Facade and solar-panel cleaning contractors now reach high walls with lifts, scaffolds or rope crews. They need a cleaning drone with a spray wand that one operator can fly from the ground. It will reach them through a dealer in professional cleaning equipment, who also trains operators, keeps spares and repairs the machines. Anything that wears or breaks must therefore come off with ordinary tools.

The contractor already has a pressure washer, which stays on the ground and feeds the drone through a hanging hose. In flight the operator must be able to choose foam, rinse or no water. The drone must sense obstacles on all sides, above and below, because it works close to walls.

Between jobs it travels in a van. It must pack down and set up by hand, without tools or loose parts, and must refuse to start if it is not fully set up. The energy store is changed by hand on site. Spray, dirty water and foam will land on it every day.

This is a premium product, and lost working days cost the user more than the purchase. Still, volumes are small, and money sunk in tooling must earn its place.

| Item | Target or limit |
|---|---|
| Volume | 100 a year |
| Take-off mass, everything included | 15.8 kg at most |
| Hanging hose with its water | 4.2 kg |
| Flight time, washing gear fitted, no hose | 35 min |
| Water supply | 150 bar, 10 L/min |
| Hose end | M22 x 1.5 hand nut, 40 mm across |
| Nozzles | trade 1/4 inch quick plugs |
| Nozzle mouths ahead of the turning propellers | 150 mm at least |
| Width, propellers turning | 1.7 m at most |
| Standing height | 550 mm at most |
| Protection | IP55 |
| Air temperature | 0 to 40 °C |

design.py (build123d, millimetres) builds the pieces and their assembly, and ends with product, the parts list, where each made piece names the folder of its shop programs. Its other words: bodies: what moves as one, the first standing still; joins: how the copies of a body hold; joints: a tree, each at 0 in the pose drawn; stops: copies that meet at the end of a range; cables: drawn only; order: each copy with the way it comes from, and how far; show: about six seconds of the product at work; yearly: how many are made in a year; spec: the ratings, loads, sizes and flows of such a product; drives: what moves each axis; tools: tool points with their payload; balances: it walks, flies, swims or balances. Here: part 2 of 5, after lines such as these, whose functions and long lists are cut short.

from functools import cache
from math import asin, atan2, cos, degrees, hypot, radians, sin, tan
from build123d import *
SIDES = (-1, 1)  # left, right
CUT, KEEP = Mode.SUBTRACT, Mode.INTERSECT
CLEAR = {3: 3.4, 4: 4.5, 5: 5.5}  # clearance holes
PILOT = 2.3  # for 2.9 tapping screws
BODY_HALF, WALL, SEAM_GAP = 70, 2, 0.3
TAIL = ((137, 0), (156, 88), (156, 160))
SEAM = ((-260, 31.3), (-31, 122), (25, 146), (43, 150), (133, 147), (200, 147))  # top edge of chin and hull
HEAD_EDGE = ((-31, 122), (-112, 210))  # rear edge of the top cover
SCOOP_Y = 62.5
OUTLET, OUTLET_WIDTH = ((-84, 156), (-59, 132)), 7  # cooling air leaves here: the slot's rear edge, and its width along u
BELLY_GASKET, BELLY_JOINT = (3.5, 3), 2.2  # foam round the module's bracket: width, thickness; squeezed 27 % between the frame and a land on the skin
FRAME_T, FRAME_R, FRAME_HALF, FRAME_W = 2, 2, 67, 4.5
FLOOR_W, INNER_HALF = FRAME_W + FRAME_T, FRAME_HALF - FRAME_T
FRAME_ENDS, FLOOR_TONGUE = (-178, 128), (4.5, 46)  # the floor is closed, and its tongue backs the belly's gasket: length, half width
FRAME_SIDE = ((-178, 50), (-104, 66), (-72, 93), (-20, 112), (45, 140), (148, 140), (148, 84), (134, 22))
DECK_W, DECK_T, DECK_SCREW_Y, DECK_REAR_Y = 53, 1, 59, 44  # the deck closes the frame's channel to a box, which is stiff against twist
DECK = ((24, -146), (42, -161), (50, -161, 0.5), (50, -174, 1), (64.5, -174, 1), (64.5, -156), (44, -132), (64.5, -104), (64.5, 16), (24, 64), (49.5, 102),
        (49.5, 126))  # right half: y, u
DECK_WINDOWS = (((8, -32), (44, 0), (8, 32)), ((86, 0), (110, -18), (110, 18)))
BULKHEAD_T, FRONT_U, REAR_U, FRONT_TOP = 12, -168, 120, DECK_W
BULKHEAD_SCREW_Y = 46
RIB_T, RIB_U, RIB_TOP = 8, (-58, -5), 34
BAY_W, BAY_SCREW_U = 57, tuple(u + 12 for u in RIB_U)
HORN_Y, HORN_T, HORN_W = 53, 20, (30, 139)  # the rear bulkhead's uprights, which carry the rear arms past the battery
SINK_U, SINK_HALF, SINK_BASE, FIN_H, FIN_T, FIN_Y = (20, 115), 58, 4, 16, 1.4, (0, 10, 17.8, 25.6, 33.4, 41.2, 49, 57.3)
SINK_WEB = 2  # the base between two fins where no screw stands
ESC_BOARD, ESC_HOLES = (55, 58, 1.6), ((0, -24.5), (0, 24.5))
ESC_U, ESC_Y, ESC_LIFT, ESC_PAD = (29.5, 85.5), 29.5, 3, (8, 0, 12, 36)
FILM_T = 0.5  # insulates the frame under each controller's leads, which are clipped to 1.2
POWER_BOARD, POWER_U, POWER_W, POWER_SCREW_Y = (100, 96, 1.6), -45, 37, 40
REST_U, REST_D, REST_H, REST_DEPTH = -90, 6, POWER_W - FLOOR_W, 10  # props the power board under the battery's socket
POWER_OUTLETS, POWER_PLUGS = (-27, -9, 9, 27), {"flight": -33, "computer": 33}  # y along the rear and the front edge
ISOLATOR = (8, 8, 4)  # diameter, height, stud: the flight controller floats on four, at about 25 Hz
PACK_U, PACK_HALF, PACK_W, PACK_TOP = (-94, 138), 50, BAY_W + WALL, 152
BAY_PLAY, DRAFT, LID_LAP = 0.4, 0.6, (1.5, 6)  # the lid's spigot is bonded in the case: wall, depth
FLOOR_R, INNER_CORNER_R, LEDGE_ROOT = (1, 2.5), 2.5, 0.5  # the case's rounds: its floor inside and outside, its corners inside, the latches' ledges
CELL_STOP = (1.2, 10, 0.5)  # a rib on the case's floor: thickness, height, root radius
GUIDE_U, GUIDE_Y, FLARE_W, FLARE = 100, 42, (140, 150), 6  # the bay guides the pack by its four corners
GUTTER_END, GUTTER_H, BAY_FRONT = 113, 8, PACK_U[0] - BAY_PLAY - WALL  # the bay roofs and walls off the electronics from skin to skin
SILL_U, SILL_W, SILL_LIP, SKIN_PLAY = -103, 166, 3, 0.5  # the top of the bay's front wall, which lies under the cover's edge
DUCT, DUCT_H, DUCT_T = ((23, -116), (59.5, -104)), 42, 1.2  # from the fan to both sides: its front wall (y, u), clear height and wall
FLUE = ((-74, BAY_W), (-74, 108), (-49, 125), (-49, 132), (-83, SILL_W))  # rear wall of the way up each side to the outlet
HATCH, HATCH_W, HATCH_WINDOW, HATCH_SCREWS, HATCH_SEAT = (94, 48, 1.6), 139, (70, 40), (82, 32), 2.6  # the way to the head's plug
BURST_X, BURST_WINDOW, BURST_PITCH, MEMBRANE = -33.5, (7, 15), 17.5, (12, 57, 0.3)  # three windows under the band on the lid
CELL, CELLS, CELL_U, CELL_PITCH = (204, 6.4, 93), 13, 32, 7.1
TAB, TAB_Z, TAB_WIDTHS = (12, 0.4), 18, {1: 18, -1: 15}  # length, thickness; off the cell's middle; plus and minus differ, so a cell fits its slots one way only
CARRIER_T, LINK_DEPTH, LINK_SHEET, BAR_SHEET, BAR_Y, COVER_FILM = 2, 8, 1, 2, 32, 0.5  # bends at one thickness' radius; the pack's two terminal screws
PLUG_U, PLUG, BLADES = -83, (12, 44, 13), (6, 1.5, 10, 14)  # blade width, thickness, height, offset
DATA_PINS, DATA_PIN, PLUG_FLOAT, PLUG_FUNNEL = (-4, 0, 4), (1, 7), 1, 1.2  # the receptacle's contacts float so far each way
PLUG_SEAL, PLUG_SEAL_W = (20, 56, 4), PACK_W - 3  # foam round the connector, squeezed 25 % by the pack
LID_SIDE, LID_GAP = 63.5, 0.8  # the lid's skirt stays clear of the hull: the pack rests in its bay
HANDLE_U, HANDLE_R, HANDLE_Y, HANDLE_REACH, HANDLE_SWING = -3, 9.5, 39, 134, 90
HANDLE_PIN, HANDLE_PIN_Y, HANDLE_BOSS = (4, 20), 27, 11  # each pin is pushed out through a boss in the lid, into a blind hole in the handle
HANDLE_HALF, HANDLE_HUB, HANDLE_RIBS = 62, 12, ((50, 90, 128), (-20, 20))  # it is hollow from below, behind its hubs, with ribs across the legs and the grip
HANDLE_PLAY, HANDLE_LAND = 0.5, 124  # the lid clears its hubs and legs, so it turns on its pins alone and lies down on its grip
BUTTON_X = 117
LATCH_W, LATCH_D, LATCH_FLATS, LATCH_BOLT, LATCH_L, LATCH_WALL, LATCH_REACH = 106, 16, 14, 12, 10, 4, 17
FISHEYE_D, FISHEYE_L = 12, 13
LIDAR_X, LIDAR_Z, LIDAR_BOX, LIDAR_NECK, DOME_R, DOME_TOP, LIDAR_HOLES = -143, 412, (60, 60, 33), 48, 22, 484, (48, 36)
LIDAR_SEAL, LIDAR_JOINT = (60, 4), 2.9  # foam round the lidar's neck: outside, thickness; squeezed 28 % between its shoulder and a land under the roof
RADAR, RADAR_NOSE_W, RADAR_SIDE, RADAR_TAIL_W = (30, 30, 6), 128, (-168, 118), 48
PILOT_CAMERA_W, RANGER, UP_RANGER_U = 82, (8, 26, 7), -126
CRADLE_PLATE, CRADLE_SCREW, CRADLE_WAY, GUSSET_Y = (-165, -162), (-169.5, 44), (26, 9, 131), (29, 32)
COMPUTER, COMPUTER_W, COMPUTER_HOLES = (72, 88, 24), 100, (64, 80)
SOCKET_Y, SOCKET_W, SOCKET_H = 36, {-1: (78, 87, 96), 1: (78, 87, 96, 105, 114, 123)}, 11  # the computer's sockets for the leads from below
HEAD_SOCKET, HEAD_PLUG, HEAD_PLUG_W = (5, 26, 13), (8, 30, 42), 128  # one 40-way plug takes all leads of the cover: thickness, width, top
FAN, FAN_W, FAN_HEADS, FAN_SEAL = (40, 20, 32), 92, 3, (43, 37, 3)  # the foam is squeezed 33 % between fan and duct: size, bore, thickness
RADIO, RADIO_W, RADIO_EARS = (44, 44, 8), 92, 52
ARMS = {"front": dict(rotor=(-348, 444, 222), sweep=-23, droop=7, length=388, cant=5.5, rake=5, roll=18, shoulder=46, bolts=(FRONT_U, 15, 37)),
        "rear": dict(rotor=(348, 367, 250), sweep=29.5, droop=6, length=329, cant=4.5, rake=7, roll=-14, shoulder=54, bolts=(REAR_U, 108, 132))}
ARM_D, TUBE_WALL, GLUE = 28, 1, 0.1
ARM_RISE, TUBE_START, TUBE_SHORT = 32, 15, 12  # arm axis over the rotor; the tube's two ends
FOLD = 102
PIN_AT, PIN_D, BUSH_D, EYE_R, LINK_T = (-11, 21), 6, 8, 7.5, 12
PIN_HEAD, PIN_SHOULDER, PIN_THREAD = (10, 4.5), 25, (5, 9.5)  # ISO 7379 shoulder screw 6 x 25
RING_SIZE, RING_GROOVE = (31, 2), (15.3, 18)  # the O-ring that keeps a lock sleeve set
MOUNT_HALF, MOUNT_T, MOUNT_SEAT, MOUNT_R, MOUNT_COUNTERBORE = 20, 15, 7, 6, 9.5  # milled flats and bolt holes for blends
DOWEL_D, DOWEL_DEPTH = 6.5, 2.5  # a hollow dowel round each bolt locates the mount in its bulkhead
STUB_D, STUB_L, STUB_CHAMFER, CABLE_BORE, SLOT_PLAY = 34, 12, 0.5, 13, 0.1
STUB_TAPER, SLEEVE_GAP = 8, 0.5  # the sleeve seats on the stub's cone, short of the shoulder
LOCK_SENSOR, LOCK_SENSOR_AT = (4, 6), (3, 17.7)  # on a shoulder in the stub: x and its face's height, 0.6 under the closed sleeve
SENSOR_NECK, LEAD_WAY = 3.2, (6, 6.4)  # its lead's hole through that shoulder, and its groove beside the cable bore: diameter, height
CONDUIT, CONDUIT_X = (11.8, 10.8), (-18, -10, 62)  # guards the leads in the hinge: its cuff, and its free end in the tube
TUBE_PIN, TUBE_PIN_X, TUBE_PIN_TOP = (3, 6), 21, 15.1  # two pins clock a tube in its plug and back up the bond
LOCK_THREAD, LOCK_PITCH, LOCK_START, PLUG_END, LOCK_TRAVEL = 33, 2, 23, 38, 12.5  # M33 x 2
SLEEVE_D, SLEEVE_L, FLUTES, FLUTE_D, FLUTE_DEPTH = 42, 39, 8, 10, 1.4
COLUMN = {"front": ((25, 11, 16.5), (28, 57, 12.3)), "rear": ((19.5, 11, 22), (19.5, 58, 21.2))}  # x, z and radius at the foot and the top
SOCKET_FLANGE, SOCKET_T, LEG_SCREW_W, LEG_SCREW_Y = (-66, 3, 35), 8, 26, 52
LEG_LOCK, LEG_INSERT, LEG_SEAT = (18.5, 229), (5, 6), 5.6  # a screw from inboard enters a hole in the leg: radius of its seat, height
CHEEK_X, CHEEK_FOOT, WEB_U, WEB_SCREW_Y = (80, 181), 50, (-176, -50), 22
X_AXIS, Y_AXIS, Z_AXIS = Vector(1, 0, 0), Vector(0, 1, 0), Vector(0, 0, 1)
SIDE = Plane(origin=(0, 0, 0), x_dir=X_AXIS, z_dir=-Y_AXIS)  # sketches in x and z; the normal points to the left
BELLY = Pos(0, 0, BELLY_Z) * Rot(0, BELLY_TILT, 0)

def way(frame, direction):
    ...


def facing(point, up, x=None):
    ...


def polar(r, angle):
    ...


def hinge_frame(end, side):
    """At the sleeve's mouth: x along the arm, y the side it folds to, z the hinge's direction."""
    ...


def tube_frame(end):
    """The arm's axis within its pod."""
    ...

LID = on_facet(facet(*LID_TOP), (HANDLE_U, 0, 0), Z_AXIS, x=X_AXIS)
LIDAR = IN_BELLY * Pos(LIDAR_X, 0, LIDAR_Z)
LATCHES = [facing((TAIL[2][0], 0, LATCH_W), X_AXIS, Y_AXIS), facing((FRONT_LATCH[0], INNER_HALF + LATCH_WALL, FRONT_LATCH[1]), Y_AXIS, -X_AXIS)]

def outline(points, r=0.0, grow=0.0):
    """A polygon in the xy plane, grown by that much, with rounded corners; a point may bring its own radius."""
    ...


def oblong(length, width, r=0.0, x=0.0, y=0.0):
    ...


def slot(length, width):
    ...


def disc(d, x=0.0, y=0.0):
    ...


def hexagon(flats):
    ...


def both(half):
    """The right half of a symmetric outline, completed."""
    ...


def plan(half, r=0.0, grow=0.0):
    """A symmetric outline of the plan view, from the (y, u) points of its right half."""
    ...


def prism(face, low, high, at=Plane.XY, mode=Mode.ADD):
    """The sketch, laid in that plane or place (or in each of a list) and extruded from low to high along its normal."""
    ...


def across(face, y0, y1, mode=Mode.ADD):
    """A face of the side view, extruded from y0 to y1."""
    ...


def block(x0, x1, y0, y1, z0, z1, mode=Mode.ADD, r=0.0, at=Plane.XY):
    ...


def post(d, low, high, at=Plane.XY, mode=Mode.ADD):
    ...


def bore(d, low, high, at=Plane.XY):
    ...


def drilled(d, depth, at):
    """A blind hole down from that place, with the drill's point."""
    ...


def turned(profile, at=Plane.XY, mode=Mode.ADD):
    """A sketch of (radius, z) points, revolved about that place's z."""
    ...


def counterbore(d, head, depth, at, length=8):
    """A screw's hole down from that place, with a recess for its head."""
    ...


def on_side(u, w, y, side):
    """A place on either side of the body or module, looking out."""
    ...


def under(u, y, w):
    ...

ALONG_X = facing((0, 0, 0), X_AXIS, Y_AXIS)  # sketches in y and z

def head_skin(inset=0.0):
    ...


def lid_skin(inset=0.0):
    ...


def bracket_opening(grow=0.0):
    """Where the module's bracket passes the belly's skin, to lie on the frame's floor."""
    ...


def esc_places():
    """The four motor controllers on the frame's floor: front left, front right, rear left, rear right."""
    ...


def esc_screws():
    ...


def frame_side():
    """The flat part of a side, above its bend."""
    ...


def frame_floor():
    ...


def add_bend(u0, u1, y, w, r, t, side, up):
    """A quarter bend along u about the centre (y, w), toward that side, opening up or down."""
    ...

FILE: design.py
def make_centre_frame():
    with BuildPart() as frame:
        prism(frame_floor(), FRAME_W, FLOOR_W)
        for side in SIDES:
            add_bend(*FRAME_ENDS, INNER_HALF - FRAME_R, FLOOR_W + FRAME_R, FRAME_R, FRAME_T, side, 1)
            across(frame_side(), side * INNER_HALF, side * FRAME_HALF)
    return frame.part


DECK_SCREWS = [(u, s * y) for u, y in (*((u, DECK_SCREW_Y) for u in (FRONT_U, *RIB_U)), (REAR_U, DECK_REAR_Y)) for s in SIDES]
BAY_SCREWS = [(u, s * DECK_SCREW_Y) for u in BAY_SCREW_U for s in SIDES]


def make_deck():
    """It is screwed to all four cross members, and carries the battery's bay. The leads pass it in open notches."""
    with BuildPart() as deck:
        prism(plan(DECK, 4), 0, DECK_T)
        prism([*(outline(p, 4) for p in DECK_WINDOWS), oblong(PLUG_SEAL[0] + 3, PLUG_SEAL[1] + 3, 3, PLUG_U)], 0, DECK_T, mode=CUT)
        bore(CLEAR[4], 0, DECK_T, [Pos(u, y) for u, y in DECK_SCREWS])
        bore(CLINCH[3][0], 0, DECK_T, [Pos(u, y) for u, y in BAY_SCREWS])
    return deck.part


def make_belly_gasket():
    width, thickness = BELLY_GASKET
    with BuildPart() as gasket:
        prism(bracket_opening(1 + width), 0, thickness)
        prism(bracket_opening(1), 0, thickness, mode=CUT)
    return gasket.part


FOOT = ((INNER_HALF - 3, FLOOR_W, 0), (INNER_HALF, FLOOR_W + 3, 0))  # clears the frame's bends
MEMBERS = {  # thickness; right half of the outline; windows; tapped holes (y, w, direction, size, depth)
    "front": (BULKHEAD_T, (*FOOT, (INNER_HALF, FRONT_TOP, 2)),
              (((-16, 13), (16, 13), (16, 46), (-16, 46)),
               *(((s * 28, 22), (s * 48, 22), (s * 48, 39), (s * 38, 39), (s * 38, 46), (s * 28, 46)) for s in SIDES)),
              (*((INNER_HALF, w, (1, 0), 5, 12) for w in ARMS["front"]["bolts"][1:]), (BULKHEAD_SCREW_Y, FLOOR_W, (0, -1), 3, 8),
               (WEB_SCREW_Y, FLOOR_W, (0, -1), 4, 9), (CRADLE_SCREW[1], FRONT_TOP, (0, 1), 3, 8), (DECK_SCREW_Y, DECK_W, (0, 1), 4, 8))),
    "rear": (BULKHEAD_T, (*FOOT, (INNER_HALF, HORN_W[1], 2), (HORN_Y, HORN_W[1], 2), (HORN_Y, DECK_W, 3.2)),
             (((-12, 13), (12, 13), (12, 47), (-12, 47)),
              *(((s * 17, 13), (s * 39, 13), (s * 39, 22), (s * 51, 22), (s * 51, 39), (s * 38, 39), (s * 38, 47), (s * 17, 47)) for s in SIDES)),
             (*((INNER_HALF, w, (1, 0), 5, 14) for w in ARMS["rear"]["bolts"][1:]), (BULKHEAD_SCREW_Y, FLOOR_W, (0, -1), 3, 8),
              (DECK_REAR_Y, DECK_W, (0, 1), 4, 8))),
    "rib": (RIB_T, (*FOOT, (INNER_HALF, DECK_W, 1), (HORN_Y, DECK_W, 1), (HORN_Y, RIB_TOP - 2, 3.2), (POWER_SCREW_Y + 3.5, RIB_TOP - 2, 3.2),
                    (POWER_SCREW_Y + 3.5, POWER_W, 0), (POWER_SCREW_Y - 3.5, POWER_W, 0), (POWER_SCREW_Y - 3.5, RIB_TOP - 2, 3.2)),
            (((-17, 11), (17, 11), (17, 27), (-17, 27)), *(((s * 27, 11), (s * 46, 11), (s * 46, 24), (s * 27, 24)) for s in SIDES)),
            ((INNER_HALF, LEG_SCREW_W, (1, 0), 4, 10), (LEG_SCREW_Y, FLOOR_W, (0, -1), 4, 10), (WEB_SCREW_Y, FLOOR_W, (0, -1), 4, 9),
             (DECK_SCREW_Y, DECK_W, (0, 1), 4, 8), (POWER_SCREW_Y, POWER_W, (0, 1), 3, 8))),
}
WINDOW_R = 3.2


def member_holes(kind):
    """Each tapped hole of a cross member: its mouth, size and depth."""
    shift = lambda y, w: CRADLE_SCREW[0] - FRONT_U if (kind, y, w) == ("front", CRADLE_SCREW[1], FRONT_TOP) else 0
    return [(facing((shift(y, w), s * y, w), (0, s * out[0], out[1])), d, depth) for y, w, out, d, depth in MEMBERS[kind][3] for s in SIDES]


def member_face(kind):
    return outline(both(MEMBERS[kind][1])).cut(*(outline(p, WINDOW_R) for p in MEMBERS[kind][2])).face()


def between_horns():
    """Where the rear bulkhead is milled down from the thickness of its uprights, with room for the cutter all round."""
    return outline(both([(INNER_HALF + 14, -8), (INNER_HALF + 14, HORN_W[0]), (HORN_Y, HORN_W[0], 2), (HORN_Y, HORN_W[1] + 14)]))


def make_cross_member(kind):
    half, holes = MEMBERS[kind][0] / 2, member_holes(kind)
    with BuildPart() as member:
        prism(member_face(kind), -half, HORN_T - half if kind == "rear" else half, ALONG_X)
        if kind == "rear":
            prism(between_horns(), half, HORN_T, ALONG_X, CUT)
        tapped(holes)
        if kind != "rib":
            drilled(DOWEL_D, DOWEL_DEPTH, [place for place, size, _ in holes if size == 5])
    return member.part


GROMMET_SIDE = {"front": -1, "rear": 1, "rib": -1}  # the face, along u, that its flange lies on


def make_grommet(kind):
    """One liner for all windows of a cross member, which keeps the cables off their edges."""
    half, side, windows = MEMBERS[kind][0] / 2, GROMMET_SIDE[kind], MEMBERS[kind][2]
    reach, low = windows[-1][0][0], windows[-1][0][1]
    with BuildPart() as grommet:
        prism([outline(p, WINDOW_R, -0.15) for p in windows], -half - 0.5, half + 0.5, ALONG_X)
        prism([oblong(2 * reach, 9, 0, 0, low + 7.5), *(outline(p, WINDOW_R + 1, 1.2) for p in windows)], side * half, side * (half + 1), ALONG_X)
        prism([outline(p, WINDOW_R - 1, -1.1) for p in windows], -half - 2, half + 2, ALONG_X, CUT)
    return grommet.part


PITCH = {3: 0.5, 4: 0.7, 5: 0.8}


def tapped(holes):
    """Blind threads down from their places, drilled three pitches deeper: (place, size, depth) each."""
    for d, depth in {hole[1:] for hole in holes}:
        core, end = (d - PITCH[d]) / 2, depth + 3 * PITCH[d]
        turned([(0, 1), (d / 2, 1), (d / 2, -depth), (core, -depth), (core, -end), (0, -end - 0.6 * core)],
               [h[0] for h in holes if h[1:] == (d, depth)], CUT)


def sink_section():
    """The whole section: base and fins, about the frame's underside."""
    tip, points = -SINK_BASE - FIN_H, [(SINK_HALF, 0), (SINK_HALF, -SINK_BASE - FIN_H)]
    for outer, inner in zip(FIN_Y[::-1], FIN_Y[-2::-1]):
        root = -SINK_BASE if any(inner < y < outer for _, y in esc_screws()) else -SINK_WEB
        points += [(outer - FIN_T / 2, tip), (outer - FIN_T / 2, root), (inner + FIN_T / 2, root), (inner + FIN_T / 2, tip)]
    return both(points)


def make_heat_sink():
    """It lies under the frame's floor, in thermal paste."""
    with BuildPart() as sink:
        prism(outline(sink_section()), *SINK_U, ALONG_X)
        bore(3, -SINK_BASE, 0, [Pos(u, y) for u, y in esc_screws()])
    return sink.part


def spacer_window(grow=0.0):
    corner = ((4.5, 19), (4.5, 27.5), (26, 27.5))
    return outline(both([*((x, -y) for x, y in corner), *corner[::-1]]), 1.5, grow)


def make_board_spacer():
    """The insulating sheet under the motor controllers, open for their leads and thermal pads."""
    with BuildPart() as spacer:
        prism(oblong(ESC_U[1] - ESC_U[0] + ESC_BOARD[0] + 2, 2 * ESC_Y + ESC_BOARD[1] + 1, 3, sum(ESC_U) / 2), 0, ESC_LIFT)
        prism(spacer_window(), 0, ESC_LIFT, [Pos(0, 0, -FLOOR_W - ESC_LIFT) * place for place in esc_places()], CUT)
        bore(CLEAR[3], 0, ESC_LIFT, [Pos(u, y) for u, y in esc_screws()])
    return spacer.part


def make_insulating_film():
    with BuildPart() as film:
        prism(spacer_window(-0.3), 0, FILM_T)
        prism(oblong(ESC_PAD[2] + 0.6, ESC_PAD[3] + 0.6, 0, *ESC_PAD[:2]), 0, FILM_T, mode=CUT)
        block(-30, 4.8, -30, 30, 0, FILM_T, CUT)
    return film.part


def make_isolator():
    d, height, stud = ISOLATOR
    with BuildPart() as isolator:
        turned([(0, -stud), (1.5, -stud), (1.5, 0), (d / 2, 0), (d / 2, height), (0, height)])
        bore(3, height - 5.5, height)
    return isolator.part


def make_board_rest():
    with BuildPart() as rest:
        post(REST_D, 0, REST_H)
        drilled(PILOT, REST_DEPTH, under(0, 0, 0))
    return rest.part


def make_board(size, holes=(), leads=()):
    with BuildPart() as board:
        prism(oblong(*size[:2], 2), 0, size[2])
        for x, y in holes:
            bore(3.2, 0, size[2], Pos(x, y))
        for x, y, d in leads:
            bore(d, 0, size[2], Pos(x, y))
    return board.part


POWER_HOLES = tuple((u - POWER_U, s * POWER_SCREW_Y) for u in RIB_U for s in SIDES)
BLADE_TAILS, TAIL_HOLE = [(x, s * BLADES[3] + y) for s in SIDES for x in (-3.6, 0, 3.6) for y in (-2, 2)], 2
POWER_LEADS = [*((PLUG_U - POWER_U + x, y, TAIL_HOLE) for x, y in BLADE_TAILS), *((PLUG_U - POWER_U, y, DATA_PIN[0] + 0.2) for y in DATA_PINS),
               (4.2 - POWER_BOARD[0] / 2, POWER_PLUGS["computer"], 3)]  # and the peg of the Micro-Fit plug


HATCH_AT = facing((PACK_U[0] - BAY_PLAY, 0, HATCH_W), X_AXIS, Y_AXIS)
HATCH_BOSS = HATCH_SEAT + HATCH[2]
DUCT_MOUTH = facing((DUCT[0][1], 0, FAN_W), X_AXIS, Z_AXIS)


def hatch_screws():
    return [HATCH_AT * Pos(x, y) for x, y in grid(HATCH_SCREWS)]


def bay_head():
    """The bay's front wall with its sill, and the two flues behind it: they reach out to the skin, and down inside the frame."""
    edge = INNER_HALF - 0.4
    with BuildPart(mode=Mode.PRIVATE) as front:
        across(outline([(BAY_FRONT, BAY_W), *FLUE, (SILL_U + DUCT_T, SILL_W), (SILL_U + DUCT_T, SILL_W + SILL_LIP), (SILL_U, SILL_W + SILL_LIP),
                        (SILL_U, SILL_W - WALL), (BAY_FRONT, SILL_W - WALL)]), WALL + SKIN_PLAY - BODY_HALF, BODY_HALF - WALL - SKIN_PLAY)
        add(head_skin(WALL + SKIN_PLAY), mode=KEEP)
        for side in SIDES:
            across(outline(FRAME_SIDE, grow=SKIN_PLAY), side * edge, side * BODY_HALF, CUT)
            block(OUTLET[1][0] - 10, 0, side * (SCOOP_Y - WALL - SKIN_PLAY), side * BODY_HALF, FLUE[2][1] - 2, SILL_W, CUT)  # passes the outlet's mesh
    return front.part


def make_battery_bay():
    """A wet well: what comes through the lid's seam runs aft along its floor and drains behind the electronics. Its sides are open, so a swollen pack does not bind.
    The fan blows into the duct on its front wall, and up a flue on each side to the outlets; rain that enters there falls past the duct into the gutter."""
    front, rear, half = PACK_U[0] - BAY_PLAY, PACK_U[1] + BAY_PLAY, PACK_HALF + BAY_PLAY
    duct, deck = (*DUCT, (DUCT[1][0], BAY_FRONT + DUCT_T)), DECK_W + DECK_T
    flue = outline([(front - DUCT_T, BAY_W + WALL - DUCT_T), (FLUE[0][0], BAY_W + WALL - DUCT_T), *FLUE[1:], (front - DUCT_T, SILL_W)], grow=-DUCT_T)
    length, edge = rear - front, INNER_HALF - 0.4
    mouth = lambda grow: [Pos(0, 0, w) * oblong(length + 2 * g, 2 * (half + g), 2 + g, PACK_MIDDLE) for w, g in zip(FLARE_W, (grow, grow + FLARE))]
    flare = loft(mouth(WALL), ruled=True).intersect(Solid.make_box(60, 160, 20, Plane((GUIDE_U, -80, FLARE_W[0])))).solid()
    funnel = loft(mouth(0), ruled=True).intersect(Solid.make_box(62, 160, 20, Plane((GUIDE_U - 2, -80, FLARE_W[0])))).solid()
    with BuildPart() as bay:
        block(BAY_FRONT, GUTTER_END, -edge, edge, BAY_W, BAY_W + GUTTER_H, r=3)
        block(FLUE[0][0], GUTTER_END - 1.5, 1.5 - edge, edge - 1.5, PACK_W, 80, CUT)
        across(outline([(FLUE[0][0], BAY_W), (rear + WALL, BAY_W), (rear + WALL, FLARE_W[0]), (GUIDE_U, FLARE_W[0]), (GUIDE_U - 16, PACK_W),
                        (FLUE[0][0], PACK_W)]), -half - WALL, half + WALL)
        add([flare, bay_head()])
        prism(plan(duct, 1.5), FAN_W - DUCT_H / 2 - DUCT_T, FAN_W + DUCT_H / 2 + DUCT_T)
        prism(oblong(HATCH[0] + 6, HATCH[1] + 6, 5), -2 * WALL, 0, HATCH_AT)
        post(13, -HATCH_BOSS - 2, 0, hatch_screws())
        post(7, -13, 0, hatch_screws())
        prism([oblong(24, 11, 3, (u + v) / 2, s * DECK_SCREW_Y) for u, v in zip(RIB_U, BAY_SCREW_U) for s in SIDES], deck, BAY_W)  # feet
        block(REAR_U - 2, REAR_U + 2, 6 - DECK_REAR_Y, DECK_REAR_Y - 6, deck, BAY_W)
        post(9, BAY_W, PACK_W + 1, [Pos(u, y) for u, y in BAY_SCREWS])
        prism(plan(duct, grow=-DUCT_T), FAN_W - DUCT_H / 2, FAN_W + DUCT_H / 2, mode=CUT)
        bore(FAN_SEAL[1], -1, 2, DUCT_MOUTH)
        add([pack_form(-BAY_PLAY, PACK_W, r=2), funnel], mode=CUT)
        block(front, rear, -half, half, PACK_TOP, 220, CUT, 2)
        prism(outline(both([(GUIDE_Y - 20, 84, 4), (GUIDE_Y, 100, 4), (GUIDE_Y, 160)])), rear - 2, rear + 12, ALONG_X, CUT)
        prism(oblong(HATCH[0] + 1.2, HATCH[1] + 1.2, 3.6), -HATCH[2], 2, HATCH_AT, CUT)
        prism(oblong(*HATCH_WINDOW, 6), -6, 0, HATCH_AT, CUT)
        bore(10.2, -HATCH_BOSS, 0, hatch_screws())
        bore(PILOT, -14, 0, hatch_screws())
        prism(oblong(PLUG_SEAL[0] - 0.4, PLUG_SEAL[1] - 0.4, 2, PLUG_U), BAY_W - 1, PACK_W + 1, mode=CUT)
        bore(8.4, deck, BAY_W, [Pos(u, y) for u, y in DECK_SCREWS if u in RIB_U])
        bore(CLEAR[3], deck, PACK_W + 2, [Pos(u, y) for u, y in BAY_SCREWS])
        bore(14, PACK_W - 0.8, PACK_W + 1, Pos(PACK_MIDDLE, 0))  # a blind dimple for the case's gate
        for side in SIDES:
            across(flue, side * (half + WALL), side * (edge - 1.5), CUT)
            across(flue.intersect(oblong(200, 200, 0, 0, BAY_W + GUTTER_H + 100)).face(), side * (half + WALL), side * BODY_HALF, CUT)
            block(BAY_FRONT - 1, front + 1, side * (half + WALL), side * (DUCT[1][0] - DUCT_T), FAN_W - DUCT_H / 2, FAN_W + DUCT_H / 2, CUT)
            block(FLUE[0][0] - 2, FLUE[0][0] + 1, side * (half + WALL + 1), side * (edge - 3), PACK_W, PACK_W + 3, CUT)  # drains the flue
            block(FLUE[0][0], rear - 2, side * (half - 9), side * (half - 1.5), PACK_W - 0.8, PACK_W + 1, CUT)  # channel
            block(GUTTER_END - 10, GUTTER_END - 1.5, side * (half - 3), side * (half + 4), PACK_W - 0.8, PACK_W + 5, CUT)  # scupper
            bore(6, BAY_W - 1, PACK_W + 1, Pos(rear - 5.5, side * (half - 5.2), 0))  # drain
    return bay.part

def make_service_hatch():
    """Opened from the empty bay, to push the head's plug straight on to the computer once the cover is on. It is bedded in sealant."""
    screws = [Pos(x, y) for x, y in grid(HATCH_SCREWS)]
    with BuildPart() as hatch:
        prism(oblong(*HATCH[:2], 3), -HATCH[2], 0)
        post(9, -HATCH_BOSS, 0, screws)
        counterbore(3.6, 6.6, HATCH_SEAT, screws)
    return hatch.part


def make_connector_seal():
    with BuildPart() as seal:
        prism(oblong(*PLUG_SEAL[:2], 2), 0, PLUG_SEAL[2])
        prism(oblong(*PLUG[:2], 1), 0, PLUG_SEAL[2], mode=CUT)
    return seal.part


def make_fan_seal():
    size, hole, thickness = FAN_SEAL
    with BuildPart() as seal:
        prism(oblong(size, size, 3), 0, thickness)
        bore(hole, 0, thickness)
    return seal.part


def make_lidar_seal():
    outside, thickness = LIDAR_SEAL
    with BuildPart() as seal:
        post(outside, 0, thickness)
        bore(LIDAR_NECK, 0, thickness)
    return seal.part


def grid(size):
    return [(a * size[0] / 2, b * size[1] / 2) for a in SIDES for b in SIDES]


COMPUTER_AT = facing((CRADLE_PLATE[1], 0, COMPUTER_W), X_AXIS, Z_AXIS)
FAN_ON = Pos(FAN_W - COMPUTER_W, 0)  # on the computer's fins
FAN_SCREWS = [FAN_ON * Pos(s * FAN[2] / 2, s * FAN[2] / 2) for s in SIDES]
RADIO_AT = facing((CRADLE_PLATE[0] - 5, 0, RADIO_W), -X_AXIS, Z_AXIS)


def make_sensor_cradle():
    with BuildPart() as cradle:
        prism(outline(both([(48, FRONT_TOP), (48, 139, 6), (32, 150)])), *CRADLE_PLATE, ALONG_X)
        block(FRONT_U - BULKHEAD_T / 2, CRADLE_PLATE[1], -49, 49, FRONT_TOP, FRONT_TOP + 3)
        for side in SIDES:
            across(outline([(FRONT_U - BULKHEAD_T / 2, FRONT_TOP + 1), (CRADLE_PLATE[1] - 1, FRONT_TOP + 1), (CRADLE_PLATE[1] - 1, 150),
                            (-204, 140)]), side * GUSSET_Y[0], side * GUSSET_Y[1])
        block(-50, 50, -50, 50, 0, 40, CUT, at=LIDAR)
        prism(oblong(LIDAR_BOX[0] + 2, 64, 5), -3, 0, LIDAR)
        for x, y in grid(LIDAR_HOLES):
            bore(CLEAR[3], -4, 1, LIDAR * Pos(x, y))
        prism(oblong(22, 24, 4, -10), -4, 1, LIDAR, CUT)
        for x, y in grid(COMPUTER_HOLES):
            bore(CLEAR[3], -4, 1, COMPUTER_AT * Pos(x, y))
        for x in SIDES:
            post(7, -6, 0, RADIO_AT * Pos(x * RADIO_EARS / 2, 0))
            bore(PILOT, -9, 1, RADIO_AT * Pos(x * RADIO_EARS / 2, 0))
        prism([oblong(44, 34, 5, 0, RADIO_W), oblong(*CRADLE_WAY[:2], 3, 0, CRADLE_WAY[2])], *CRADLE_PLATE, ALONG_X, CUT)
        for side in SIDES:
            bore(CLEAR[3], FRONT_TOP - 1, FRONT_TOP + 4, Pos(CRADLE_SCREW[0], side * CRADLE_SCREW[1], 0))
    return cradle.part


# Battery

PACK_MIDDLE, PACK_L = sum(PACK_U) / 2, PACK_U[1] - PACK_U[0]
HANDLE = LID * Pos(0, 0, -HANDLE_R)
BURST_AT = LID * Pos(BURST_X, 0, -0.5)
CELL_W, LINK_U = PACK_W + WALL + CELL[2] / 2, CELL_U - CELL[0] / 2 - TAB[0] + LINK_DEPTH
LINK_H, LINK_WIDTH, BAR_FLANGE, BAR_END = TAB_WIDTHS[-1], CELL_PITCH - TAB[1], 14, 6
CARRIER = facing((LINK_U, 0, CELL_W), -X_AXIS, Y_AXIS)  # on the face that the links lie on; its y looks down
MANAGER, MANAGER_RISE = (84, 56, 6), 4  # the battery's management board
MANAGER_AT = CARRIER * Pos(0, 0, LINK_DEPTH + BAR_SHEET)
TERMINALS = [Pos(s * BAR_Y, 0) for s in SIDES]


def cell_y(k):
    return CELL_PITCH * (k - CELLS // 2)


def plus_up(k):
    """1 where a cell's plus tab is the upper one. Every other cell is turned over, so that each link joins a plus to the next minus."""
    return 1 - 2 * (k % 2)


def pack_form(inset, low, r=4.0):
    """The battery's drafted outside from its rim down to that height, so much smaller all round."""
    rim = Pos(0, 0, PACK_TOP) * oblong(PACK_L - 2 * inset, 2 * (PACK_HALF - inset), r, PACK_MIDDLE)
    return extrude(-rim, PACK_TOP - low, -Z_AXIS, taper=DRAFT, mode=Mode.PRIVATE).solid()


def case_outside():
    form = pack_form(0, PACK_W)
    return form.fillet(FLOOR_R[1], form.edges().group_by(Axis.Z)[0])


def case_inside():
    form = pack_form(WALL, PACK_W + WALL, r=INNER_CORNER_R)
    return form.fillet(FLOOR_R[0], form.edges().group_by(Axis.Z)[0])


def ledge_section():
    """A quarter ring under a latch's bolt, on a rib."""
    r = LATCH_BOLT / 2 + 0.2
    with BuildSketch(mode=Mode.PRIVATE) as section:
        Circle(r + WALL)
        with Locations((1, -1)):
            Rectangle(2 * r, 2 * r, align=(Align.MIN, Align.MAX), mode=KEEP)
            Rectangle(WALL, 14, align=(Align.MIN, Align.MAX))
        Circle(r, mode=CUT)
        armpit = section.vertices().sort_by_distance((1 + WALL, -r - WALL, 0))[0]
        fillet(armpit, 2 * LEDGE_ROOT)
        fillet([v for v in section.vertices() if v.Y < -r - 2 * WALL or v.Y > -r], LEDGE_ROOT)
    return section.face()


def make_battery_case():
    thickness, height, root = CELL_STOP
    stop = Pos(0, 0, PACK_W + WALL) * oblong(thickness, 2 * (PACK_HALF - WALL - 3), 0, CELL_U - CELL[0] / 2 - 0.1 - thickness / 2)
    with BuildPart() as case:
        add(case_outside())
        for latch, wall in zip(LATCHES, (TAIL[2][0] - PACK_U[1], INNER_HALF + LATCH_WALL - PACK_HALF)):  # each latch turns over a ledge
            extrude(latch * Pos(0, 0, -wall - 1.2) * ledge_section(), wall - LATCH_L - 0.3, way(latch, Z_AXIS), taper=1)
            fillet(case.edges(Select.NEW), LEDGE_ROOT)
        add(case_inside(), mode=CUT)
        extrude(stop, height, taper=1)  # stops the cells
        fillet(case.edges(Select.LAST).group_by(Axis.Z)[0], root)
        prism(oblong(PLUG[0] + 0.2, PLUG[1] + 0.2, 1.1, PLUG_U), PACK_W - 1, PACK_W + WALL, mode=CUT)
    return case.part


def handle_room(play):
    """What the handle takes from the lid's skin, grown by that play."""
    r, hub = HANDLE_R + play, HANDLE_R + HANDLE_PLAY
    with BuildPart(mode=Mode.PRIVATE) as room:
        across(outline([(-r, -r, r - 0.1), (190, -r), (190, r + 5), (-r, r + 5)]), -90, 90)
        if play:
            across(outline([(-hub, -hub, hub - 0.1), (HANDLE_LAND, -hub), (HANDLE_LAND, hub), (-hub, hub, hub - 0.1)]), -90, 90)
        else:
            across(oblong(r + 1, r + 6, 0, -(r + 1) / 2, (r + 6) / 2).cut(disc(2 * r)).face(), -90, 90, CUT)
        block(-40, HANDLE_REACH - 6 * play, 6 * play - HANDLE_Y, HANDLE_Y - 6 * play, -30, 30, CUT, 8)
    return HANDLE * room.part


def make_battery_lid():
    with BuildPart() as lid:
        add(lid_skin())
        add(handle_room(0.06), mode=CUT)
        room = lid_skin(WALL).cut(HANDLE * Pos(0, 0, -WALL) * handle_clear())
        add(room, mode=CUT)
        skirt = Solid.extrude(Pos(0, 90, 0) * SIDE.location * outline([*SEAM[1:], (200, 240), (-112, 240), HEAD_EDGE[1]], grow=-LID_GAP),
                              (0, -180, 0))
        middle = Solid.extrude(Pos(0, 0, PACK_TOP) * oblong(PACK_L, 2 * PACK_HALF, 4, PACK_MIDDLE), (0, 0, 90))
        add(skirt.fuse(middle), mode=KEEP)
        rim = oblong(PACK_L, 2 * PACK_HALF, 4, PACK_MIDDLE).cut(oblong(PACK_L - 2 * WALL, 2 * (PACK_HALF - WALL), 1, PACK_MIDDLE)).face()
        wall = Solid.extrude(Pos(0, 0, PACK_TOP) * rim, (0, 0, 60))
        add(wall.intersect(lid_skin(1).cut(HANDLE * Pos(0, 0, -1) * handle_clear(1))).solids())
        ring = lambda inset, t: oblong(PACK_L - 2 * inset, 2 * (PACK_HALF - inset), INNER_CORNER_R, PACK_MIDDLE).cut(
            oblong(PACK_L - 2 * (inset + t), 2 * (PACK_HALF - inset - t), 1, PACK_MIDDLE)).face()
        prism(ring(WALL + 0.15, LID_LAP[0]), PACK_TOP - LID_LAP[1], PACK_TOP)
        prism(ring(WALL - 0.5, LID_LAP[0] + 0.65), PACK_TOP, PACK_TOP + 2)
        for side in SIDES:
            post(HANDLE_BOSS, HANDLE_PIN_Y, HANDLE_Y - 1, HANDLE * on_side(0, 0, 0, side))
            bore(HANDLE_PIN[0] + 0.1, HANDLE_PIN_Y, HANDLE_Y + 1, HANDLE * on_side(0, 0, 0, side))
        for x0, x1 in ((-86, -42), (-40, -27), (-25, HANDLE_REACH - 5)):
            block(x0, x1, -29, 29, -0.5, 1, CUT, 2, LID)
        prism(oblong(22, 48, 3, BUTTON_X - 0.5).cut(oblong(20, 46, 2, BUTTON_X - 0.5)).face(), -0.9, 1, LID, CUT)  # the gauge's panel
        bore(12.2, -3, 1, LID * Pos(BUTTON_X, 0))
        prism([oblong(*BURST_WINDOW, 1.5, 0, k * BURST_PITCH) for k in (-1, 0, 1)], -WALL - 1, 1, BURST_AT, CUT)  # they open to the sky
    return lid.part


def handle_clear(wall=WALL):
    with BuildPart(mode=Mode.PRIVATE) as room:
        block(-HANDLE_R - wall, 200, -90, 90, -HANDLE_R, 40)
        block(-40, HANDLE_REACH - wall - 0.4, wall + 0.4 - HANDLE_Y, HANDLE_Y - wall - 0.4, -30, 50, CUT, 6)
    return room.part


def handle_hollow():
    """The pockets in the handle's underside, between its walls and ribs."""
    floor, (legs, grip) = -HANDLE_R - 1, HANDLE_RIBS
    with BuildPart(mode=Mode.PRIVATE) as room:
        add(lid_skin(WALL))
        block(HANDLE_HUB, 200, WALL - HANDLE_HALF, HANDLE_HALF - WALL, floor, HANDLE_R, KEEP, at=HANDLE)
        block(-40, HANDLE_REACH + WALL, -HANDLE_Y - WALL, HANDLE_Y + WALL, floor, HANDLE_R, CUT, 8 + WALL, HANDLE)
        prism([oblong(WALL, 2 * HANDLE_HALF, 0, x) for x in legs], floor, HANDLE_R, HANDLE, CUT)
        prism([oblong(80, WALL, 0, HANDLE_REACH, y) for y in grip], floor, HANDLE_R, HANDLE, CUT)
    return room.part


def make_battery_handle():
    with BuildPart() as handle:
        add(lid_skin())
        add(handle_room(0), mode=KEEP)
        block(-40, 200, -HANDLE_HALF, HANDLE_HALF, -30, 30, KEEP, at=HANDLE)
        add(handle_hollow(), mode=CUT)
        bore(HANDLE_PIN[0] + 0.3, 0, HANDLE_PIN_Y + HANDLE_PIN[1] + 0.5, [HANDLE * on_side(0, 0, 0, side) for side in SIDES])
    return handle.part


def make_cell():
    with BuildPart() as cell:
        across(oblong(CELL[0], CELL[2], 3), -CELL[1] / 2, CELL[1] / 2)
        across([oblong(2 * TAB[0], width, 0, -CELL[0] / 2, pole * TAB_Z) for pole, width in TAB_WIDTHS.items()], -TAB[1] / 2, TAB[1] / 2)
    return cell.part


def make_tab_carrier():
    """The tabs stand through its slots, with a rib between each link and the next. It carries the manager and the plug, so all is wired before the stack goes in."""
    floor, reach, half, fork = CELL_W - PACK_W - WALL, TAB_Z + 13, cell_y(CELLS - 1) + 3.3, PLUG[1] / 2 + 3
    with BuildPart() as carrier:
        prism(outline(both([(half, -reach), (half, reach), (fork, reach), (fork, floor, 0)]), 2), -CARRIER_T, 0)
        block(-half + 2, half - 2, -2, 2, LINK_DEPTH - TAB[0], -CARRIER_T)  # bears on the cells
        prism([oblong(CARRIER_T, TAB_WIDTHS[1] + 2, 0, cell_y(k + 0.5), plus_up(k) * TAB_Z) for k in range(CELLS - 1)], 0, LINK_DEPTH + BAR_SHEET - COVER_FILM)
        post(9, 0, LINK_DEPTH, TERMINALS)
        for side in SIDES:
            block(side * (PLUG[1] / 2 - 2), side * fork, floor - PLUG[2], floor - WALL - 0.2, 0, LINK_U - PLUG_U + 4)
        block(-PLUG[1] / 2 - 0.2, PLUG[1] / 2 + 0.2, floor - PLUG[2] + WALL - 0.2, floor, 0, 20, CUT)  # the plug floats here, and finds its hole in the case
        bore(LEG_INSERT[0], 0, LINK_DEPTH, TERMINALS)
        prism([oblong(TAB[1] + 0.6, width + 0.8, 0, cell_y(k), -pole * plus_up(k) * TAB_Z) for k in range(CELLS) for pole, width in TAB_WIDTHS.items()],
              -CARRIER_T, 0, mode=CUT)
    return carrier.part


def make_cell_link():
    """A channel between two tabs: each leg laps its tab, and is welded to it by laser."""
    section = lambda inset: outline(both([(LINK_WIDTH / 2 - inset, inset, 2 * LINK_SHEET - inset), (LINK_WIDTH / 2 - inset, LINK_DEPTH)]))
    with BuildPart() as link:
        across(section(0).cut(section(LINK_SHEET)).face(), -LINK_H / 2, LINK_H / 2)
    return link.part


BAR_REACH, BAR_LAP = cell_y(CELLS - 1) - TAB[1] / 2 - BAR_Y, LINK_DEPTH - BAR_SHEET


def make_terminal_bar():
    """About its screw: the leg laps an end cell's free tab, and the manager is screwed on the flange."""
    inner, foot = BAR_REACH - BAR_SHEET, -LINK_DEPTH
    with BuildPart() as bar:
        across(outline([(-BAR_END, 0), (inner, 0, BAR_SHEET), (inner, foot), (BAR_REACH, foot), (BAR_REACH, BAR_SHEET, 2 * BAR_SHEET), (-BAR_END, BAR_SHEET)]),
               -BAR_FLANGE / 2, BAR_FLANGE / 2)
        block(inner, BAR_REACH, -TAB_Z - LINK_H / 2, 0, foot, foot + BAR_LAP)
        bore(CLEAR[4], 0, BAR_SHEET)
    return bar.part


def make_link_cover():
    half, reach, notch = cell_y(CELLS - 1) + 2, TAB_Z + 10, (BAR_Y - BAR_END - 1, BAR_FLANGE / 2 + 1)
    with BuildPart() as cover:
        prism(outline(both([(half, -reach), (half, -notch[1]), (notch[0], -notch[1]), notch, (half, notch[1]), (half, reach)]), 1), 0, COVER_FILM)
    return cover.part


def make_battery_manager():
    with BuildPart() as manager:
        prism(oblong(*MANAGER[:2], 2, 0, -MANAGER_RISE), 0, 1.6)
        prism([oblong(2 * BAR_Y - 14, 34, 1, 0, 6), oblong(MANAGER[0] - 8, 6, 0, 0, 3 - MANAGER[1] / 2 - MANAGER_RISE)], 1.6, MANAGER[2])
        bore(CLEAR[4], 0, 1.6, TERMINALS)
    return manager.part


def make_battery_plug():
    """Sprung contacts float behind each funnel, so the bay locates the pack and the blades carry none of its weight; they are not drawn"""
    pins = (DATA_PIN[0], DATA_PINS[-1] - DATA_PINS[0] + DATA_PIN[0], 0)
    with BuildPart() as plug:
        prism(oblong(*PLUG[:2], 1), 0, PLUG[2])
        prism(oblong(PLUG[0] + 2, PLUG[1] + 6, 1), WALL, WALL + 2)
        for length, width, y in (pins, *((*BLADES[:2], side * BLADES[3]) for side in SIDES)):
            way_in = lambda grow, z: Pos(0, 0, z) * oblong(length + 2 * grow, width + 2 * grow, 0, 0, y)
            loft([way_in(PLUG_FLOAT + PLUG_FUNNEL, 0), way_in(PLUG_FLOAT, 2), way_in(PLUG_FLOAT, BLADES[2] + 0.1)], ruled=True, mode=CUT)
    return plug.part


def make_battery_socket():
    height, ledge = (w - POWER_W - POWER_BOARD[2] for w in (PACK_W, PLUG_SEAL_W))
    (width, thickness, reach, offset), r = BLADES, DATA_PIN[0] / 2
    with BuildPart() as socket:
        prism(oblong(*PLUG[:2], 1), 0, height - 0.4)
        prism(oblong(PLUG_SEAL[0] + 1, PLUG_SEAL[1] + 1, 2), ledge - 2, ledge)
        post(TAIL_HOLE - 0.2, -POWER_BOARD[2] - 1, 0, [Pos(x, y) for x, y in BLADE_TAILS])
        turned([(0, -POWER_BOARD[2] - 1), (r, -POWER_BOARD[2] - 1), (r, height + DATA_PIN[1] - 1), (0.2, height + DATA_PIN[1]), (0, height + DATA_PIN[1])],
               [Pos(0, y) for y in DATA_PINS])
        for side in SIDES:
            loft([Pos(0, side * offset, z) * oblong(width - 2 * point, thickness - 2 * point / 3)
                  for z, point in ((1, 0), (height + reach - 2, 0), (height + reach, 1.5))], ruled=True)
    return socket.part


def make_latch_barrel():
    r = LATCH_BOLT / 2 + 0.05
    with BuildPart() as barrel:
        turned([(r, -LATCH_L), (LATCH_D / 2, -LATCH_L), (LATCH_D / 2, 0), (11, 0), (10, 2), (r, 2)])
        prism(disc(LATCH_D + 2).cut(oblong(LATCH_FLATS, 2 * LATCH_D)).faces(), -LATCH_L, 0, mode=CUT)
    return barrel.part


def make_latch_knob():
    """Its bolt ends in a half moon, which turns over the battery's ledge."""
    tip = -LATCH_REACH
    with BuildPart() as knob:
        turned([(0, tip), (LATCH_BOLT / 2, tip), (LATCH_BOLT / 2, 2.05), (9, 2.05), (9, 3.5), (0, 3.5)])
        prism(slot(22, 4), 3, 8)
        block(-LATCH_D, 0, -LATCH_D, LATCH_D, tip, -LATCH_L - 0.5, CUT)
    return knob.part


# Bought sensors and electronics, by their outsides

def make_lidar():
    top = DOME_TOP - LIDAR_Z
    with BuildPart() as lidar:
        prism(oblong(*LIDAR_BOX[:2], 9), 0, LIDAR_BOX[2])
        post(LIDAR_NECK, 1, top - DOME_R - 3)
        for x, y in grid(LIDAR_HOLES):
            bore(3, 0, 7, Pos(x, y))
    return lidar.part


def make_lidar_dome():
    with BuildPart() as dome:
        turned([(0, -3), (DOME_R, -3), (DOME_R, DOME_R, DOME_R - 0.1), (0, DOME_R)])
        turned([(0, -3), (DOME_R - 1.5, -3), (DOME_R - 1.5, DOME_R - 1.5, DOME_R - 1.6), (0, DOME_R - 1.5)], mode=CUT)
    return dome.part


def make_fisheye():
    with BuildPart() as camera:
        turned([(0, -FISHEYE_L), (FISHEYE_D / 2, -FISHEYE_L), (FISHEYE_D / 2, -2), (5, -2), (4, 0, 4), (0, 0)])
    return camera.part


def make_pilot_camera():
    with BuildPart() as camera:
        prism(oblong(19, 19, 2), -14, 0)
        turned([(0, 0), (7, 0), (7, 3), (5.5, 3), (5, 2.2), (0, 2.6)])
    return camera.part


def make_radar():
    with BuildPart() as radar:
        prism(oblong(*RADAR[:2], 1.5), -RADAR[2], 0)
    return radar.part


def make_rangefinder():
    with BuildPart() as ranger:
        prism(oblong(RANGER[0] + 2, RANGER[1], 1), -RANGER[2], 0)
        prism(oblong(RANGER[0] - 2, RANGER[1] - 4, 2), 0, WALL)
    return ranger.part


def make_usb_socket():
    with BuildPart() as socket:
        prism(oblong(9, 15, 1), -8, 0)
        prism(oblong(3.2, 9, 1.5), 0, 0.9)
        prism(oblong(2.4, 8.2, 1.1), -6, 1, mode=CUT)
    return socket.part


def make_led():
    with BuildPart() as led:
        turned([(0, -4), (2, -4), (2, -1), (3, -1), (3, 0), (2.5, 0), (2.5, 3, 1.5), (0, 3)])
    return led.part


def make_computer():
    """The fan draws the head's air in at both ends of the fins. The lidar's and the radio's sockets are on the back."""
    feet, at = [Pos(x, y) for x, y in grid(COMPUTER_HOLES)], lambda y, w: (w - COMPUTER_W, -y)
    with BuildPart() as computer:
        prism(oblong(*COMPUTER[:2], 3), 5, 6.6)
        post(6, 0, 5, feet)
        bore(3, 0, 6.6, feet)
        prism([oblong(6, 10, 0, *at(s * SOCKET_Y, w)) for s in SIDES for w in SOCKET_W[s]], 6.6, SOCKET_H)
        prism([oblong(6, 10, 0, *at(-7, w)) for w in (RADIO_W, CRADLE_WAY[2])], 1, 5)
        prism(oblong(*HEAD_SOCKET[:2], 1, *at(0, HEAD_PLUG_W)), 6.6, HEAD_SOCKET[2])
        prism(oblong(44, 44, 1), 6.6, 11, FAN_ON)
        prism([oblong(44, 0.8, 0, 0, 2.8 * (k - 7.5)) for k in range(16)], 11, COMPUTER[2], FAN_ON)
        post(6.4, 11, COMPUTER[2], FAN_SCREWS)
        bore(3, COMPUTER[2] - 9, COMPUTER[2], FAN_SCREWS)
    return computer.part


def make_head_plug():
    with BuildPart() as plug:
        prism(oblong(*HEAD_PLUG[:2], 2), 7, HEAD_PLUG[2])
        prism(oblong(*(size - 0.04 for size in HEAD_SOCKET[:2]), 1), 7, HEAD_SOCKET[2], mode=CUT)  # grips the socket's shell
    return plug.part


def make_fan():
    size, depth, pitch = FAN
    with BuildPart() as fan:
        prism(oblong(size, size, 3), 0, depth)
        bore(size - 2, 0, depth)
        post(18, 1, depth)
        for k in range(2):
            prism(Rot(0, 0, 90 * k) * oblong(size - 1, 2), depth - 1.2, depth)
        block(7, 18.2, -5, 5, -0.4, 0.4, at=[Rot(0, 0, 360 / 7 * k) * Pos(0, 0, depth / 2 - 1) * Rot(65, 0, 0) for k in range(7)])
        counterbore(CLEAR[3], 6, FAN_HEADS, [Pos(x, y, depth) for x, y in grid((pitch, pitch))], depth)
    return fan.part


def make_radio():
    with BuildPart() as radio:
        prism(oblong(*RADIO[:2], 2), 0, RADIO[2])
        prism(slot(RADIO_EARS + 8, 8), 0, 2)
        for x in SIDES:
            bore(3.2, 0, 2, Pos(x * RADIO_EARS / 2, 0))
    return radio.part


def make_button():
    with BuildPart() as button:
        turned([(0, -8), (6, -8), (6, 0), (8, 0), (7.5, 0.9), (5, 0.9), (5, 0.5), (0, 0.5)])
    return button.part


def make_slab(length, width, thickness):
    with BuildPart() as slab:
        prism(oblong(length, width), 0, thickness)
    return slab.part


# Arm hinges: in the hinge's frame

def mount_section(end, grow=0.0):
    """A mount seen along its arm: round about the stub, square at the shoulder."""
    half, far = MOUNT_HALF + grow, ARMS[end]["shoulder"] + grow
    return outline([(-half, -half, half - 0.5), (far, -half, MOUNT_R), (far, half, MOUNT_R), (-half, half, half - 0.5)])


def mount_seat(end, side):
    """The frame's side in the mount's coordinates: x is the body's u, z looks out."""
    return hinge_frame(end, side).inverse() * BELLY * on_side(0, 0, FRAME_HALF, side)


def mount_bolts(end, side):
    u, *heights = ARMS[end]["bolts"]
    return [hinge_frame(end, side).inverse() * BELLY * on_side(u, w, FRAME_HALF, side) for w in heights]


def mount_brow(end):
    """The outer wall, seen along the pin: from the stub's shoulder round the pin to the flat that the bolts stand in."""
    seat = mount_seat(end, 1)
    out = way(seat, Z_AXIS)
    flat = lambda y: (MOUNT_T + seat.position.dot(out) - out.Y * y) / out.X
    far = ARMS[end]["shoulder"] + 3
    return [(0, PIN_AT[1] + 8, 4), (round(flat(PIN_AT[1] + 10), 1), PIN_AT[1] + 10, 8.5), (round(flat(far), 1), far, 0)]


SLOT_FLOOR = PIN_AT[0] - EYE_R - SLOT_PLAY


def mount_slot():
    return outline([(-6, -LINK_T / 2 - SLOT_PLAY, 6), (70, -LINK_T / 2 - SLOT_PLAY), (70, LINK_T / 2 + SLOT_PLAY), (-6, LINK_T / 2 + SLOT_PLAY, 6)])


def pin_seat(end, side):
    """Where the hinge screw's head bears, sunk in the mount's upper face."""
    upward = 1 if way(hinge_frame(end, side), Z_AXIS).Z > 0 else -1
    return facing((*PIN_AT, upward * (MOUNT_HALF - PIN_HEAD[1])), Z_AXIS * upward, X_AXIS)


def sensor_seat(end, side):
    """The face of the lock's sensor, just under the top of the stub."""
    upward = way(pin_seat(end, side), Z_AXIS)
    return facing(X_AXIS * LOCK_SENSOR_AT[0] + upward * LOCK_SENSOR_AT[1], upward, X_AXIS)


def lead_way(end, side):
    return Pos(way(pin_seat(end, side), Z_AXIS) * LEAD_WAY[1]) * ALONG_X


def cone(x):
    """The radius of the stub, and of the sleeve's seat on it."""
    return STUB_D / 2 + (STUB_L - x) * tan(radians(STUB_TAPER))


def stub_profile():
    return [(cone(STUB_L) - STUB_CHAMFER, STUB_L), (cone(STUB_L - STUB_CHAMFER), STUB_L - STUB_CHAMFER), (cone(0), 0)]


def make_lock_sensor():
    with BuildPart() as sensor:
        post(LOCK_SENSOR[0], -LOCK_SENSOR[1], 0)
    return sensor.part


def make_conduit_cuff():
    """It anchors the hinge's conduit in the mount."""
    with BuildPart() as cuff:
        post(CABLE_BORE - 0.1, *CONDUIT_X[:2], ALONG_X)
        bore(CONDUIT[1], *CONDUIT_X[:2], ALONG_X)
    return cuff.part


PIN_COUNTERBORE, PIN_REAMED, PIN_DRILLED = PIN_HEAD[0] + 0.5, PIN_SHOULDER + 0.5, PIN_SHOULDER + 1


def make_hinge_screw():
    (head, height), (d, length), r = PIN_HEAD, PIN_THREAD, PIN_D / 2 - 0.01
    with BuildPart() as screw:
        turned([(0, -PIN_SHOULDER - length), (d / 2 - 0.6, -PIN_SHOULDER - length), (d / 2, 0.6 - PIN_SHOULDER - length), (d / 2, -PIN_SHOULDER),
                (r - 0.3, -PIN_SHOULDER), (r, 0.3 - PIN_SHOULDER), (r, 0),
                (head / 2, 0), (head / 2, height - 0.5), (head / 2 - 0.5, height), (0, height)])
        prism(hexagon(3), height - 2.5, height, mode=CUT)
    return screw.part


def make_arm_mount(end, side):
    brow = mount_brow(end)
    with BuildPart() as mount:
        prism(mount_section(end), -80, 0, ALONG_X)
        prism(outline([(0, -30), *brow, (-90, brow[-1][1]), (-90, -30)]), -30, 30, mode=KEEP)
        turned([(0, 0), *stub_profile()[::-1], (0, STUB_L)], ALONG_X)
        split(bisect_by=Plane(mount_seat(end, side)), keep=Keep.TOP)
        prism(mount_slot(), SLOT_FLOOR, STUB_L, ALONG_X, CUT)
        bore(CABLE_BORE, -80, STUB_L, ALONG_X)
        pin, core = PIN_D / 2, PIN_THREAD[0] / 2
        turned([(0, 10), (PIN_COUNTERBORE / 2, 10), (PIN_COUNTERBORE / 2, 0), (pin, 0), (pin, -PIN_REAMED), (pin - 0.1, -PIN_REAMED),
                (pin - 0.1, -PIN_DRILLED), (core, -PIN_DRILLED - 0.15), (core, -2 * MOUNT_HALF), (0, -2 * MOUNT_HALF)], pin_seat(end, side), CUT)
        for place in mount_bolts(end, side):
            bore(DOWEL_D, -1, MOUNT_SEAT, place)
            bore(MOUNT_COUNTERBORE, MOUNT_SEAT, 30, place)
        bore(LOCK_SENSOR[0] + 0.1, -LOCK_SENSOR[1], 5, sensor_seat(end, side))
        bore(SENSOR_NECK, -LOCK_SENSOR_AT[1], 0, sensor_seat(end, side))
        bore(LEAD_WAY[0], -80, STUB_L, lead_way(end, side))
    return mount.part


LINK_Y = 7.5
EYE_FRONT = PIN_AT[0] + EYE_R


def link_outline():
    """The plug's link, seen along the pin. The flat heel lands on the floor of the mount's slot when the arm is folded."""
    nx, ny = polar(1, 180 - FOLD)
    heel = lambda x: PIN_AT[1] + (EYE_R - nx * (x - PIN_AT[0])) / ny
    back = PIN_AT[0] - EYE_R
    return [(STUB_L, LINK_Y), (-7, LINK_Y, 6), (back, PIN_AT[1] - 3.5, EYE_R - 0.1), (back, heel(back), EYE_R), (EYE_FRONT, heel(EYE_FRONT), 1),
            (EYE_FRONT, STUB_D / 2 + 1), (STUB_L, STUB_D / 2 + 1)]


def plug_profile():
    r, thread, seat = STUB_D / 2 - 0.02, LOCK_THREAD / 2, (ARM_D + GLUE) / 2
    outside = [(r, LOCK_START - 4), (thread - 1.3, LOCK_START - 4), (thread - 1.3, LOCK_START), (thread, LOCK_START + 1.3), (thread, PLUG_END - 1.3),
               (thread - 1.3, PLUG_END)]
    inside = [(seat + 0.3, PLUG_END), (seat, PLUG_END - 0.3), (seat, TUBE_START), (CABLE_BORE / 2, TUBE_START)]
    return r, outside, inside


def make_arm_plug():
    r, outside, inside = plug_profile()
    with BuildPart() as plug:
        turned([(CABLE_BORE / 2, -20), (32, -20), (32, EYE_FRONT), (r, EYE_FRONT), *outside, *inside], ALONG_X)
        link = Solid.extrude(Pos(0, 0, -LINK_T / 2) * outline(link_outline()), (0, 0, LINK_T))
        add(link.fuse(Solid.make_cylinder(20, 40, Plane(ALONG_X).offset(STUB_L))), mode=KEEP)
        bore(BUSH_D, -10, 10, Pos(*PIN_AT))
        bore(TUBE_PIN[0] + 0.03, -20, 20, Pos(TUBE_PIN_X, 0))
        prism(disc(STUB_D + 1).cut(disc(RING_SIZE[0])).face(), *RING_GROOVE, ALONG_X, CUT)
    return plug.part


def sleeve_profile():
    r, thread, plain = SLEEVE_D / 2, LOCK_THREAD / 2, STUB_D / 2 + 0.02
    outside = [(r - 0.4, SLEEVE_GAP), (r, SLEEVE_GAP + 0.4), (r, SLEEVE_L - 6), (r - 2, SLEEVE_L)]
    inside = [(thread, SLEEVE_L), (thread, LOCK_START), (plain, LOCK_START), (plain, STUB_L - 0.02 / tan(radians(STUB_TAPER))),
              (cone(SLEEVE_GAP + 0.4), SLEEVE_GAP + 0.4), (cone(SLEEVE_GAP) + 0.35, SLEEVE_GAP)]
    return outside, inside


def flutes():
    return [polar(SLEEVE_D / 2 + FLUTE_D / 2 - FLUTE_DEPTH, 360 / FLUTES * (k + 0.5)) for k in range(FLUTES)]


FLUTE_START = 9.5


def make_lock_sleeve():
    outside, inside = sleeve_profile()
    with BuildPart() as sleeve:
        turned([*outside, *inside])
        for x, y in flutes():
            bore(FLUTE_D, FLUTE_START, SLEEVE_L, Pos(x, y))
    return sleeve.part


def make_tube(d, length, inside=None):
    with BuildPart() as tube:
        post(d, 0, length)
        bore(inside or d - 2 * TUBE_WALL, 0, length)
    return tube.part


def arm_length(end):
    return ARMS[end]["length"] - TUBE_START - TUBE_SHORT


# Pods and motors: about the rotor's centre

def neck_section(end, x, width, below, above, r):
    return tube_frame(end) * ALONG_X * Pos(0, 0, x) * oblong(width, below + above, r, 0, (above - below) / 2)


def column_sections(end, inset=0.0):
    return [Pos(x, 0, z) * disc(2 * (r - inset)) for x, z, r in COLUMN[end]]
